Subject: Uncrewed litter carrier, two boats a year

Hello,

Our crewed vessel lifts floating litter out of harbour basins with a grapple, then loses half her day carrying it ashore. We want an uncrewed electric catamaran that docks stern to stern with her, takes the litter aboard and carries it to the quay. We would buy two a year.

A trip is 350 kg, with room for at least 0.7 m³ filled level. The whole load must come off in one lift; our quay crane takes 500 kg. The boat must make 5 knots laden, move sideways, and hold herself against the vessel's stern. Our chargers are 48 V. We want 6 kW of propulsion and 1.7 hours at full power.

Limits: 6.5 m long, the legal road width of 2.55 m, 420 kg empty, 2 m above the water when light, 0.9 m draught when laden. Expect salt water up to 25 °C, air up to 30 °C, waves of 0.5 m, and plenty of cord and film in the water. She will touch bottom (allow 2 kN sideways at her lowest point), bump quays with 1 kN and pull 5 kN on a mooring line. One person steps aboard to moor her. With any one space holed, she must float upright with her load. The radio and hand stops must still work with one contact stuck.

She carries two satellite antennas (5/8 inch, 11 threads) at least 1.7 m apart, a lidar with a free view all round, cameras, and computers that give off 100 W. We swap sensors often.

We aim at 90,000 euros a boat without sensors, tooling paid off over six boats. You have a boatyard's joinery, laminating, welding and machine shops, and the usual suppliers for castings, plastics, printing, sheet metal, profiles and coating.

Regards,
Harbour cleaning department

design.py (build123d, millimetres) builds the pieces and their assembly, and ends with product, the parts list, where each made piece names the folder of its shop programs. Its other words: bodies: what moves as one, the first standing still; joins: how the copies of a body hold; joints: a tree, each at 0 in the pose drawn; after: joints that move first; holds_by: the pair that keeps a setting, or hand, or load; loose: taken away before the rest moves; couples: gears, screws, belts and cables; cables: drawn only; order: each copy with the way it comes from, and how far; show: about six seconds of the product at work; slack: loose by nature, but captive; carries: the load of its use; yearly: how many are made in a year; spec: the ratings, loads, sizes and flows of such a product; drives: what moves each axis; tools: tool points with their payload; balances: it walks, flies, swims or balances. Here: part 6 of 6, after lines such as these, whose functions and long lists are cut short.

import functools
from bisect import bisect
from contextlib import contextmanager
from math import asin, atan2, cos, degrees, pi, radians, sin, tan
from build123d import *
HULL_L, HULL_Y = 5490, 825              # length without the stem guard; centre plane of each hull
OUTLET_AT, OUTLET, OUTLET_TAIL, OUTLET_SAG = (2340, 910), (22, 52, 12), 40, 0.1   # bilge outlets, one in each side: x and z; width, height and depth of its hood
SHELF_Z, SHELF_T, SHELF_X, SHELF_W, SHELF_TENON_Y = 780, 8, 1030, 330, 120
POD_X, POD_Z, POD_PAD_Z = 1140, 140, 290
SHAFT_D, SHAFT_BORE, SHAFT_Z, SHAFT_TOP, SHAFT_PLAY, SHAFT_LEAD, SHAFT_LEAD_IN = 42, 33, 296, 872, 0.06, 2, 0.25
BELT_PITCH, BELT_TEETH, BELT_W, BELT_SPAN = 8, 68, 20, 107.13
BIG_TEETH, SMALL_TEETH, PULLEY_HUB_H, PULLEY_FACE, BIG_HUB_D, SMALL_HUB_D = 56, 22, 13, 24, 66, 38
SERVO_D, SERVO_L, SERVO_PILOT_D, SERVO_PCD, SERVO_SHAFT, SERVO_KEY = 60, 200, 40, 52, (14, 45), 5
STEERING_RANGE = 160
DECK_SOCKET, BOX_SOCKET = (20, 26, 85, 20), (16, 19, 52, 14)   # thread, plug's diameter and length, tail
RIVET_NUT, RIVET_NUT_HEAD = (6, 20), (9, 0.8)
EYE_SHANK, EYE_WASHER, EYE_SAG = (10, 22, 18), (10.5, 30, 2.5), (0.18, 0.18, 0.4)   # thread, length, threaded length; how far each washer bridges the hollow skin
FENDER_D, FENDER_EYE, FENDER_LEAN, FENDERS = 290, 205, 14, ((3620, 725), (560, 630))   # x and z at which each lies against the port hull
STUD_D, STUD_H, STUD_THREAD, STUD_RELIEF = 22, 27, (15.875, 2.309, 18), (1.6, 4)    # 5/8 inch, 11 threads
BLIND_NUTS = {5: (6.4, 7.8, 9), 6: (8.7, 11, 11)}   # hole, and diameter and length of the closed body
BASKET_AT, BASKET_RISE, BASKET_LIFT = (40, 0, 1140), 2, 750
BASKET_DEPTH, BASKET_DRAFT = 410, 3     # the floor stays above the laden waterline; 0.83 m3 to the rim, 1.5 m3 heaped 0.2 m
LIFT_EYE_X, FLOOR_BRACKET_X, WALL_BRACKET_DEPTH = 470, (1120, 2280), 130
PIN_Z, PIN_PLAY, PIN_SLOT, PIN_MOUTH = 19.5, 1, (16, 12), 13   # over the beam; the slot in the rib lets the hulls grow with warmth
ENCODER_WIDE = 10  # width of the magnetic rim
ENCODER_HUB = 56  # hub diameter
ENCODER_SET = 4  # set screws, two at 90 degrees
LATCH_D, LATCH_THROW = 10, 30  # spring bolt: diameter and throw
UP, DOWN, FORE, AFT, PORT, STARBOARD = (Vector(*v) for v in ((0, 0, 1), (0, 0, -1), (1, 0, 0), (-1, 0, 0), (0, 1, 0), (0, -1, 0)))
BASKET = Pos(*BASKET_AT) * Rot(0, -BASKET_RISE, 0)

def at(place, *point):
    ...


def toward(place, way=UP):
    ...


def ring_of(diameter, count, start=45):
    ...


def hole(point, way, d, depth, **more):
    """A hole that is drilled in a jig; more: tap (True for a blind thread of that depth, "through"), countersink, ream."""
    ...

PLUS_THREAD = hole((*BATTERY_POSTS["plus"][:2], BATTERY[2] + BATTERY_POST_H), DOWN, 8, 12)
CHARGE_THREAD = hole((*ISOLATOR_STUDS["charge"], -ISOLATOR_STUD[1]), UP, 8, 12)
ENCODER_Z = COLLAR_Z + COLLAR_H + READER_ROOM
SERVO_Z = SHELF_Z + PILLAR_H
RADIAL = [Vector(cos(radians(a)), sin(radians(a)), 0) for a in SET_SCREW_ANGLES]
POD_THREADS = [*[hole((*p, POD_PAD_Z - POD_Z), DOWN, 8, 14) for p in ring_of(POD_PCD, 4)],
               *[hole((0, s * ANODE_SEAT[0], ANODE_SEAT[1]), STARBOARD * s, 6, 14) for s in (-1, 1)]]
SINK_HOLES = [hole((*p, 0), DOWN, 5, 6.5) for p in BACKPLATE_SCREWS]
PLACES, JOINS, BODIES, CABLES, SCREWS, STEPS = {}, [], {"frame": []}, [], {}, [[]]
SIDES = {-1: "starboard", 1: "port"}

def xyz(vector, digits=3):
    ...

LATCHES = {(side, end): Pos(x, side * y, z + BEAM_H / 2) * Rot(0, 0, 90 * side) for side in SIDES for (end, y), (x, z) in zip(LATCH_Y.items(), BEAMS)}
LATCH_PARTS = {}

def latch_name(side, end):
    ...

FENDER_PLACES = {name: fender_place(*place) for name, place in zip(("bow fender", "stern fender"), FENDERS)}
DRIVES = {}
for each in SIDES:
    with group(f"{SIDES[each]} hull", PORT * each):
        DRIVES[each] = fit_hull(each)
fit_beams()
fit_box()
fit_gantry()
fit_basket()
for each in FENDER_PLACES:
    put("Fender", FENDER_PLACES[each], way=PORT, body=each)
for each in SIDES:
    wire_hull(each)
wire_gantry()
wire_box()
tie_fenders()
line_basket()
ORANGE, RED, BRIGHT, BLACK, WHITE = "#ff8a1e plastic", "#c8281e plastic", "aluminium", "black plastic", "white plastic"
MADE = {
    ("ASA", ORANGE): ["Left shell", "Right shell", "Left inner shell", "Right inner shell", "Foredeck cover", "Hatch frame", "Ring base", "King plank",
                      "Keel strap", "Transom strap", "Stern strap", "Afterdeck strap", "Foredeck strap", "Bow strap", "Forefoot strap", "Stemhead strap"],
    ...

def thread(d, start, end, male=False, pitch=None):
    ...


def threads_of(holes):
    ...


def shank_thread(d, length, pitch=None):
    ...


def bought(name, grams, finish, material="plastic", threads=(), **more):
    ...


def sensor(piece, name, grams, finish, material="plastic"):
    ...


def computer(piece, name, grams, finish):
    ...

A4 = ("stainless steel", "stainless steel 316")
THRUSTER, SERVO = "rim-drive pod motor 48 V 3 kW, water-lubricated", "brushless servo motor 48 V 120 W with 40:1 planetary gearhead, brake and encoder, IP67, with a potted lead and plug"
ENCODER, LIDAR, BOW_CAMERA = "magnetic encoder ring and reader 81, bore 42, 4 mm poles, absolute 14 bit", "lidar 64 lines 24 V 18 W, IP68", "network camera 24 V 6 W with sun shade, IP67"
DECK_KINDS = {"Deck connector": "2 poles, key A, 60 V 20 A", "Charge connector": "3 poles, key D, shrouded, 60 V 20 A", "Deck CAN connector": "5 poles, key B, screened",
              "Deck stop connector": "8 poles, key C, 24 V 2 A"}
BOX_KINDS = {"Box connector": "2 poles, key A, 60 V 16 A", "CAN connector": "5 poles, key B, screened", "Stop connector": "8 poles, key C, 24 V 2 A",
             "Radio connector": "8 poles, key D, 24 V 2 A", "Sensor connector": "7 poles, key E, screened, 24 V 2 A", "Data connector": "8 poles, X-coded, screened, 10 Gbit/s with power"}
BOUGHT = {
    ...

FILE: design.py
    "Basket washer": bought("large washer ISO 7093 6, A4", 3, *A4),
    "Sealing washer": bought("bonded sealing washer M8, A4 and EPDM", 2, *A4),
    **{name: bought(f"blind self-clinching nut M{d}, precipitation-hardened, for stainless sheet", grams, A4[0], "stainless steel A286",
                    [thread(d, (0, 0, -0.9), (0, 0, BLIND_NUTS[d][2] - 2))]) for name, d, grams in (("Blind clinch nut", 6, 6), ("Door nut", 5, 2))},
    "Door stop": bought("spacer 5.3 x 8 x 4, A4", 1, *A4),
    "Shim": bought("shim rings DIN 988 55 x 68, A2, a pack of 1 mm", 10, "stainless steel", "stainless steel 304"),
    "Box breather": bought("breather and drain plug M16 with its seal, IP66, 2 l/min at 1 kPa", 24, *A4, shank_thread(16, 8)),
    "Breather nut": bought("castellated lock nut M16x1.5", 4, "nickel", "brass", [thread(16, (0, 0, 4), (0, 0, 0))]),
    "Bulkhead vent": bought("push-in membrane vent 12, IP68", 3, BLACK),
    "Lead gland": bought("cable gland 20 for a lead of 6, IP68", 10, BLACK),
    "Hose gland": bought("cable gland 20 for a hose of 12, IP68", 9, BLACK),
    "Hose foot": bought("slotted suction foot for hose 12", 10, "grey plastic", "PVC"),
    "Hose coupling": bought("self-closing panel coupling for hose 12", 10, WHITE),
    "Cable transit": bought("split cable entry frame 124 x 62 with gasket and nine inserts, IP68", 130, BLACK),
    "Cooler pad": bought("silicone thermal pad 1.0, 6 W/mK, die-cut", 8, "grey rubber", "silicone"),
    "Rivet nut": bought("closed-end rivet nut M4 with underhead seal, A4", 3, *A4, [thread(4, (0, 0, 0), (0, 0, 4 - RIVET_NUT[1]))]),
    "Vent": bought("membrane vent plug M20, IP68", 8, BLACK, threads=shank_thread(20, 10)),
    "Heat sink": bought("finned heat sink 300 x 320 x 32, 0.35 K/W, tapped to order", 3100, "black anodised", "aluminium", threads_of(SINK_HOLES)),
    "Thermal pad": bought("silicone thermal pad 0.5, die-cut", 110, "grey rubber", "silicone"),
    "Grating clip": bought("grating clamp disc 46, A4", 26, *A4),
    "Beam eye bolt": bought("eye bolt M10x110, A4", 155, *A4, shank_thread(10, 110)),
    "Basket eye bolt": bought("eye bolt M12x30, A4", 175, *A4, shank_thread(12, 30)),
    "Slot nut": bought("T-slot nut for profile, slot 8, M8, drop-in with ball, steel", 12.6, "zinc steel", "steel", [thread(8, (0, 0, 1.2), (0, 0, -6.4))]),
    "Reader standoff": bought("hexagon standoff M3x30, male and female", 6, "nickel", "brass", [*shank_thread(3, 6), thread(3, (0, 0, ENCODER_Z - SHELF_Z), (0, 0, ENCODER_Z - SHELF_Z - 8))]),
    "Profile cap": bought("end cap for profile 40 x 40, slot 8", 7, BLACK),
    "Tube plug": bought("ribbed plug for square tube 30 x 3", 6, BLACK),
    "Lip seal": bought("radial shaft seal 42 x 55 x 7, NBR", 14, "black rubber", "rubber NBR"),
    "Pod": bought(THRUSTER, 5500, BLACK, "aluminium", threads_of(POD_THREADS)),
    "Anode": bought("zinc anode 70 x 28 x 18, for one M6 screw", 205, "zinc", "zinc"),
    "Phase plug": bought("keyed single-pole motor plug 16 mm2, 60 V 100 A, on the pod's lead", 18, "orange plastic"),
    **{f"{end.capitalize()} latch {part}": bought(f"captive spring bolt 10 x {length}, throw 30, with rest position, stainless", grams, *A4)
       for end, length, bolt in (("rear", 310, 240), ("front", 120, 115)) for part, grams in (("barrel", 190), ("bolt", bolt))},
    **{f"{word} bow foam": bought("two-part polyurethane pouring resin for closed-cell buoyancy foam, 32 kg/m3", 450, "#e8dcb0 plastic", "resin") for word in ("Left", "Right")},
    **{f"{word} frame bed": bought("two-part gap-filling methacrylate adhesive resin, poured from the cartridge", 81, "#d8d0b8 plastic", "resin") for word in ("Left", "Right")},
    "Pod rotor": bought(THRUSTER, 1500, "dark grey plastic"),
    "Servo": bought(SERVO, 2300, "black paint", "aluminium", threads_of([hole((*p, 0), DOWN, 5, 12) for p in ring_of(SERVO_PCD, 4)])),
    "Servo output": bought(SERVO, 95, "steel", "steel"),
    "Belt": bought("timing belt HTD 8M-20-544", 61, "black rubber", "rubber"),
    "Shaft pulley": bought("timing pulley HTD 8M, 56 teeth, for 20 wide, bore 42", 620, BRIGHT, "aluminium", threads_of([hole(way * BIG_HUB_D / 2 + UP * PULLEY_HUB_H / 2, -way, 8, (BIG_HUB_D - SHAFT_D) / 2) for way in RADIAL])),
    "Servo pulley": bought("timing pulley HTD 8M, 22 teeth, for 20 wide, bore 14 with keyway", 170, BRIGHT, "aluminium", threads_of([hole((SMALL_HUB_D / 2, 0, PULLEY_HUB_H / 2), AFT, 6, 10)])),
    "Encoder ring": bought(ENCODER, 384, "steel", "steel", threads_of([hole(way * ENCODER_HUB / 2 + UP * (ENCODER_WIDE + 4), -way, ENCODER_SET, 8) for way in (FORE, PORT)])),
    "Encoder reader": bought(ENCODER, 32, "zinc", "zinc"),
    "Battery": bought("lithium battery pack 48 V 5.4 kWh in a hard aluminium case, with management board, protection and thermistor", 36000, "dark grey paint", "aluminium",
                      threads_of([PLUS_THREAD])),
    "Fuse": bought("three-way battery terminal fuse holder M8 with fuses 58 V 100 A, 3 A and 3 A", 160, BLACK),
    "Charge fuse": bought("terminal fuse 58 V 20 A on its M8 holder", 70, BLACK),
    "Steering breaker": bought("trip-free circuit breaker 58 V 10 A, reset by hand", 40, BLACK),
    "Isolator": bought("battery selector switch, drive, off and charge, 48 V 250 A, for panels, IP66", 280, RED, threads=threads_of([CHARGE_THREAD])),
    "Busbar block": bought("distribution block 58 V 150 A with plus and minus bars and an outlet on a blade fuse 58 V 10 A", 380, BLACK),
    "Contactor": bought("DC contactor 48 V 150 A with precharge and mirror contact, coil 24 V 3 W", 480, BLACK),
    "Second contactor": bought("DC contactor 48 V 150 A with mirror contact, coil 24 V 3 W", 480, BLACK),
    "Motor controller": bought("sensorless brushless motor controller 48 V 100 A, CAN", 1900, "blue paint", "aluminium"),
    "Steering driver": bought("servo driver 48 V 10 A with brake output and encoder input, CAN", 480, "black paint", "aluminium"),
    "Bilge pump": bought("automatic bilge pump 48 V 30 W with alarm output", 420, WHITE),
    "Suction pump": bought("self-priming diaphragm bilge pump 48 V 20 W, 6 l/min, water-sensing, with alarm output", 480, WHITE),
    "Pump outlet": bought("hooded skin fitting M16 for hose, with check valve", 22, WHITE, threads=shank_thread(16, 14)),
    **{name: bought(f"circular socket M20 with its plug, {kind}, IP68", 65, BLACK, threads=shank_thread(20, DECK_SOCKET[3])) for name, kind in DECK_KINDS.items()},
    **{name: bought(f"circular socket M16 with its plug, {kind}, IP68", 32, BLACK, threads=shank_thread(16, BOX_SOCKET[3])) for name, kind in BOX_KINDS.items()},
    "Coax connector": bought("coaxial bulkhead feed-through M16 with its N plug, 50 ohm, to 6 GHz, IP68", 60, "nickel", "brass", shank_thread(16, BOX_SOCKET[3])),
    "Connector nut": bought("lock nut M16x1.5 for sockets", 4, "nickel", "brass", [thread(16, (0, 0, 4), (0, 0, 0))]),
    "Kill switch": bought("man-overboard kill switch 24 V 5 A, two positive-opening break contacts, IP67", 75, RED, threads=shank_thread(22, 20)),
    "Cleat": bought("mooring cleat 150, A4", 340, *A4),
    "Rub rail": bought("PVC rubbing strake 40 x 16, from the roll", 3300, BLACK, "PVC"),
    "Stem guard": bought("self-adhesive foam edge guard 45 x 11", 70, "#2a2618 plastic", "foam"),
    "Grating": bought("moulded glass-fibre grating, mesh 38, 25 high, 691 x 349", 3000, "#f2cf1c plastic"),
    "Fender": bought("ball fender 300", 1150, "#f5401c plastic", "PVC"),
    "Satellite antenna": bought("multi-band satellite antenna 5 V, 5/8 inch mount", 480, WHITE, threads=[thread(STUD_THREAD[0], (0, 0, 0), (0, 0, STUD_THREAD[2] + 3), pitch=STUD_THREAD[1])]),
    "Hanging antenna": bought("long-range WLAN antenna with M8 stud", 260, WHITE, threads=[thread(8, (0, 0, 15.5), (0, 0, 0), True)]),
    "WLAN unit": bought("outdoor WLAN access point 24 V 8 W", 520, "light grey plastic"),
    "Lidar window": bought(LIDAR, 20, BLACK),
    "Camera shade": bought(BOW_CAMERA, 60, BLACK),
    **sensor("Lidar", LIDAR, 450, BRIGHT, "aluminium"),
    **sensor("Inertial unit", "inertial navigation unit 24 V 5 W, IP68", 520, "grey paint", "aluminium"),
    **sensor("Wind sensor", "ultrasonic wind sensor 24 V 1 W", 420, WHITE),
    **sensor("Bow camera", BOW_CAMERA, 700, "white paint", "aluminium"),
    **sensor("Stereo camera", "stereo camera 5 V 2 W, IP66", 230, BLACK),
    **sensor("Small camera", "network camera 24 V 4 W, IP67", 380, BLACK),
    **sensor("Dome camera", "panoramic network camera 24 V 7 W, IP67", 600, "dark grey plastic"),
    **sensor("Radio stop receiver", "radio emergency-stop receiver 2.4 GHz 24 V 2 W with two monitored stop contacts and a start contact", 480, "#e8c21a plastic"),
    **sensor("Mobile antenna", "mobile data rod antenna", 170, WHITE),
    **sensor("Radio antenna", "2.4 GHz rod antenna", 130, BLACK),
    **computer("Router", "mobile data router with switch, power over Ethernet, 24 V 12 W", 620, "dark grey paint"),
    **computer("Graphics computer", "graphics-processor computer 24 V 30 W", 900, "black paint"),
    **computer("Satellite receiver", "two-antenna RTK satellite receiver 24 V 2 W", 220, "blue paint"),
    **computer("Mini PC", "fanless mini PC 24 V 28 W", 1100, "grey paint"),
    **computer("Board computer", "single-board computer with CAN, 3.3 V inputs and a watchdog relay, cased, 24 V 6 W", 160, "black paint"),
    **computer("Converter", "DC converter 48 V to 24 V 240 W with two diode inputs and fused outlets", 560, BRIGHT),
}
PLANNED_THREADS = {"Antenna stud": [thread(STUD_THREAD[0], (0, 0, STUD_H + STUD_THREAD[2]), (0, 0, STUD_H + 4), True, STUD_THREAD[1])],
                   "Bridle eye": [thread(EYE_SHANK[0], (0, 0, -EYE_SHANK[1]), (0, 0, EYE_SHANK[2] - EYE_SHANK[1]), True)]}


def joints_of(side):
    word, y = SIDES[side], side * HULL_Y
    return [{"name": f"{word} steering", "type": "hinge", "on": "frame", "moves": f"{word} pod", "at": [POD_X, y, POD_PAD_Z], "axis": [0, 0, 1], "range": [-STEERING_RANGE, STEERING_RANGE]},
            {"name": f"{word} propeller", "type": "hinge", "on": f"{word} pod", "moves": f"{word} rotor", "at": [POD_X, y, POD_Z], "axis": [1, 0, 0]},
            {"name": f"{word} servo", "type": "hinge", "on": "frame", "moves": f"{word} servo", "at": [POD_X, y + BELT_SPAN, SERVO_Z], "axis": [0, 0, 1]}]


def both(steering, propeller, opposed=False):
    return {"starboard steering": steering, "port steering": -steering if opposed else steering, "starboard propeller": propeller, "port propeller": propeller}


product = {
    "name": "Autonomous litter-carrying catamaran",
    "yearly": 2,
    "pieces": {**{name: {"folder": name.lower().replace(" ", "_"), "material": material, "finish": finish, **({"threads": PLANNED_THREADS[name]} if name in PLANNED_THREADS else {})}
                  for (material, finish), names in MADE.items() for name in names}, **BOUGHT},
    "bodies": BODIES,
    "joins": JOINS,
    "joints": [*[joint for side in SIDES for joint in joints_of(side)],
               *[{"name": latch_name(*key), "type": "slide", "on": "frame", "moves": latch_name(*key), "at": xyz(at(place, 0, 0, PIN_Z)), "axis": xyz(toward(place, FORE)),
                  "range": [0, LATCH_THROW], "holds_by": LATCH_PARTS[key]} for key, place in LATCHES.items()],
               {"name": "basket lift", "type": "slide", "on": "frame", "moves": "basket", "at": xyz(BASKET_AT), "axis": [0, 0, 1], "range": [0, BASKET_LIFT], "loose": True,
                "after": {latch_name(*key): LATCH_THROW for key in LATCHES}},
               *[{"name": name, "type": "ball", "on": "frame", "moves": name, "at": xyz(at(place, 0, 0, FENDER_EYE)), "axis": [0, 0, 1], "slack": True} for name, place in FENDER_PLACES.items()]],
    "couples": [{"follows": f"{word} servo", "drive": f"{word} steering", "between": DRIVES[side]["pulleys"], "belt": DRIVES[side]["belt"]} for side, word in SIDES.items()],
    "drives": [drive for side, word in SIDES.items() for drive in (
        {"joint": f"{word} steering", "by": DRIVES[side]["servo"], "rated": 34, "peak": 68, "speed": 90, "brake": True},      # 0.38 N m x 40 x 56 / 22, less losses
        {"joint": f"{word} propeller", "by": DRIVES[side]["thruster"], "rated": 12, "peak": 18, "speed": 14400})],           # 3 kW at 2400 rpm
    "tools": [{"on": "Basket-1", "at": xyz(at(BASKET, sum(FLOOR_BRACKET_X) / 2, 0, -BASKET_DEPTH), 0), "payload_kg": 350}],
    "carries": [{"on": ["Basket-1"], "newtons": 3430}],
    "balances": True,      # it floats: the waterline lies at z = 610 light, and from 780 aft to 620 forward with 350 kg aboard
    # 48 V drive rail, one in each hull: battery, 100 A fuse on its post, isolator on deck, busbar, two contactors in series, motor controller; 63 A at 3 kW, in 25 mm2 leads. The controller
    #   feeds the pod by three plugged 16 mm2 phases down the shaft.
    # 48 V steering rail: controller's plus, 10 A breaker that stays out until it is reset by hand, steering driver, and back to the busbar's minus; 3 A, 6 A peak, two leads of 2.5 mm2.
    # Steering driver: the servo's own lead (phases, brake, motor encoder), and one to the reader of the shaft's absolute encoder.
    # 48 V pump rails: bilge pump (0.7 A) and steering bay pump (0.4 A) each have a 3 A fuse on the battery's post and a return to it, and stay live when the boat is switched off.
    #   Each tells the drive computer that it is pumping, by a pole of the "CAN" plug.
    # 48 V charge rail: "charge" plug, 20 A fuse, isolator, 100 A fuse, battery, and back by the busbar; the socket is dead unless the isolator stands at charge, which cuts the drive.
    # 48 V auxiliary rail, 5 A: each busbar's 10 A fuse and its minus, two leads of 2.5 mm2 to the "aux" plug, and two cores of 1.5 mm2 from there to the converter in the box.
    #   It lies ahead of the contactors, so that the computers outlast a stop; the isolator cuts it.
    # 24 V rail: converter, 10 A; computers, router and stop board (4 A), each by two cores. Each sensor draws from the unit that it is plugged into (2.4 A in all).
    # CAN: drive computer, "CAN" plugs, steering driver, motor controller, battery management; one bus for each hull.
    # Stop: two channels, each through its own contact in the radio receiver and in both kill switches (four cores to each). Channel A runs from plus and holds relay K1, which switches the
    #   plus of all four contactor coils (0.5 A, two cores to each hull); channel B runs from minus and holds K2, which switches their minus. A stuck contact, or one short within a channel, leaves
    #   the other to cut pods and steering and let the servo brakes in; a short between the channels blows the board's fuse, which drops both. The radio's start key works only when both
    #   relays have dropped and the mirror contacts of all four contactors, in one loop with two cores to each hull, have closed; a welded contactor bars the restart.
    #   So such a fault shows at the next stop. The drive computer reads both channels and the relays through optocouplers, and its watchdog relay drops K1 if they disagree or if it fails.
    #   A broken loop lead stops both hulls; a broken coil lead stops one, and the drive computer, missing that controller, stops the other.
    "cables": CABLES,
    "order": STEPS[0],
    "show": [{"move": both(0, 720), "seconds": 1, "steady": True}, {"move": both(-35, 1440), "seconds": 1}, {"move": both(90, 2160), "seconds": 1.3},
             {"move": both(150, 2880, True), "seconds": 1.5}, {"move": both(0, 3960), "seconds": 1.5}],
    # the boat is 2100 wide over its rails; the fenders hang outside that, so no overall width is given
    "spec": {"size": [5500, None, None], "grams": 330000, "volts": 48, "watts": 6000, "run_hours": 1.7,
             "flows": [{"of": "water", "bar": 0.3, "in": xyz(at(outlet, 0, 0, 2 - OUTLET_TAIL)), "out": xyz(at(outlet, 0, OUTLET[1] / 2, OUTLET[2] / 2)), "bore": 8}
                       for outlet in PLACES["Pump outlet"]]},
}
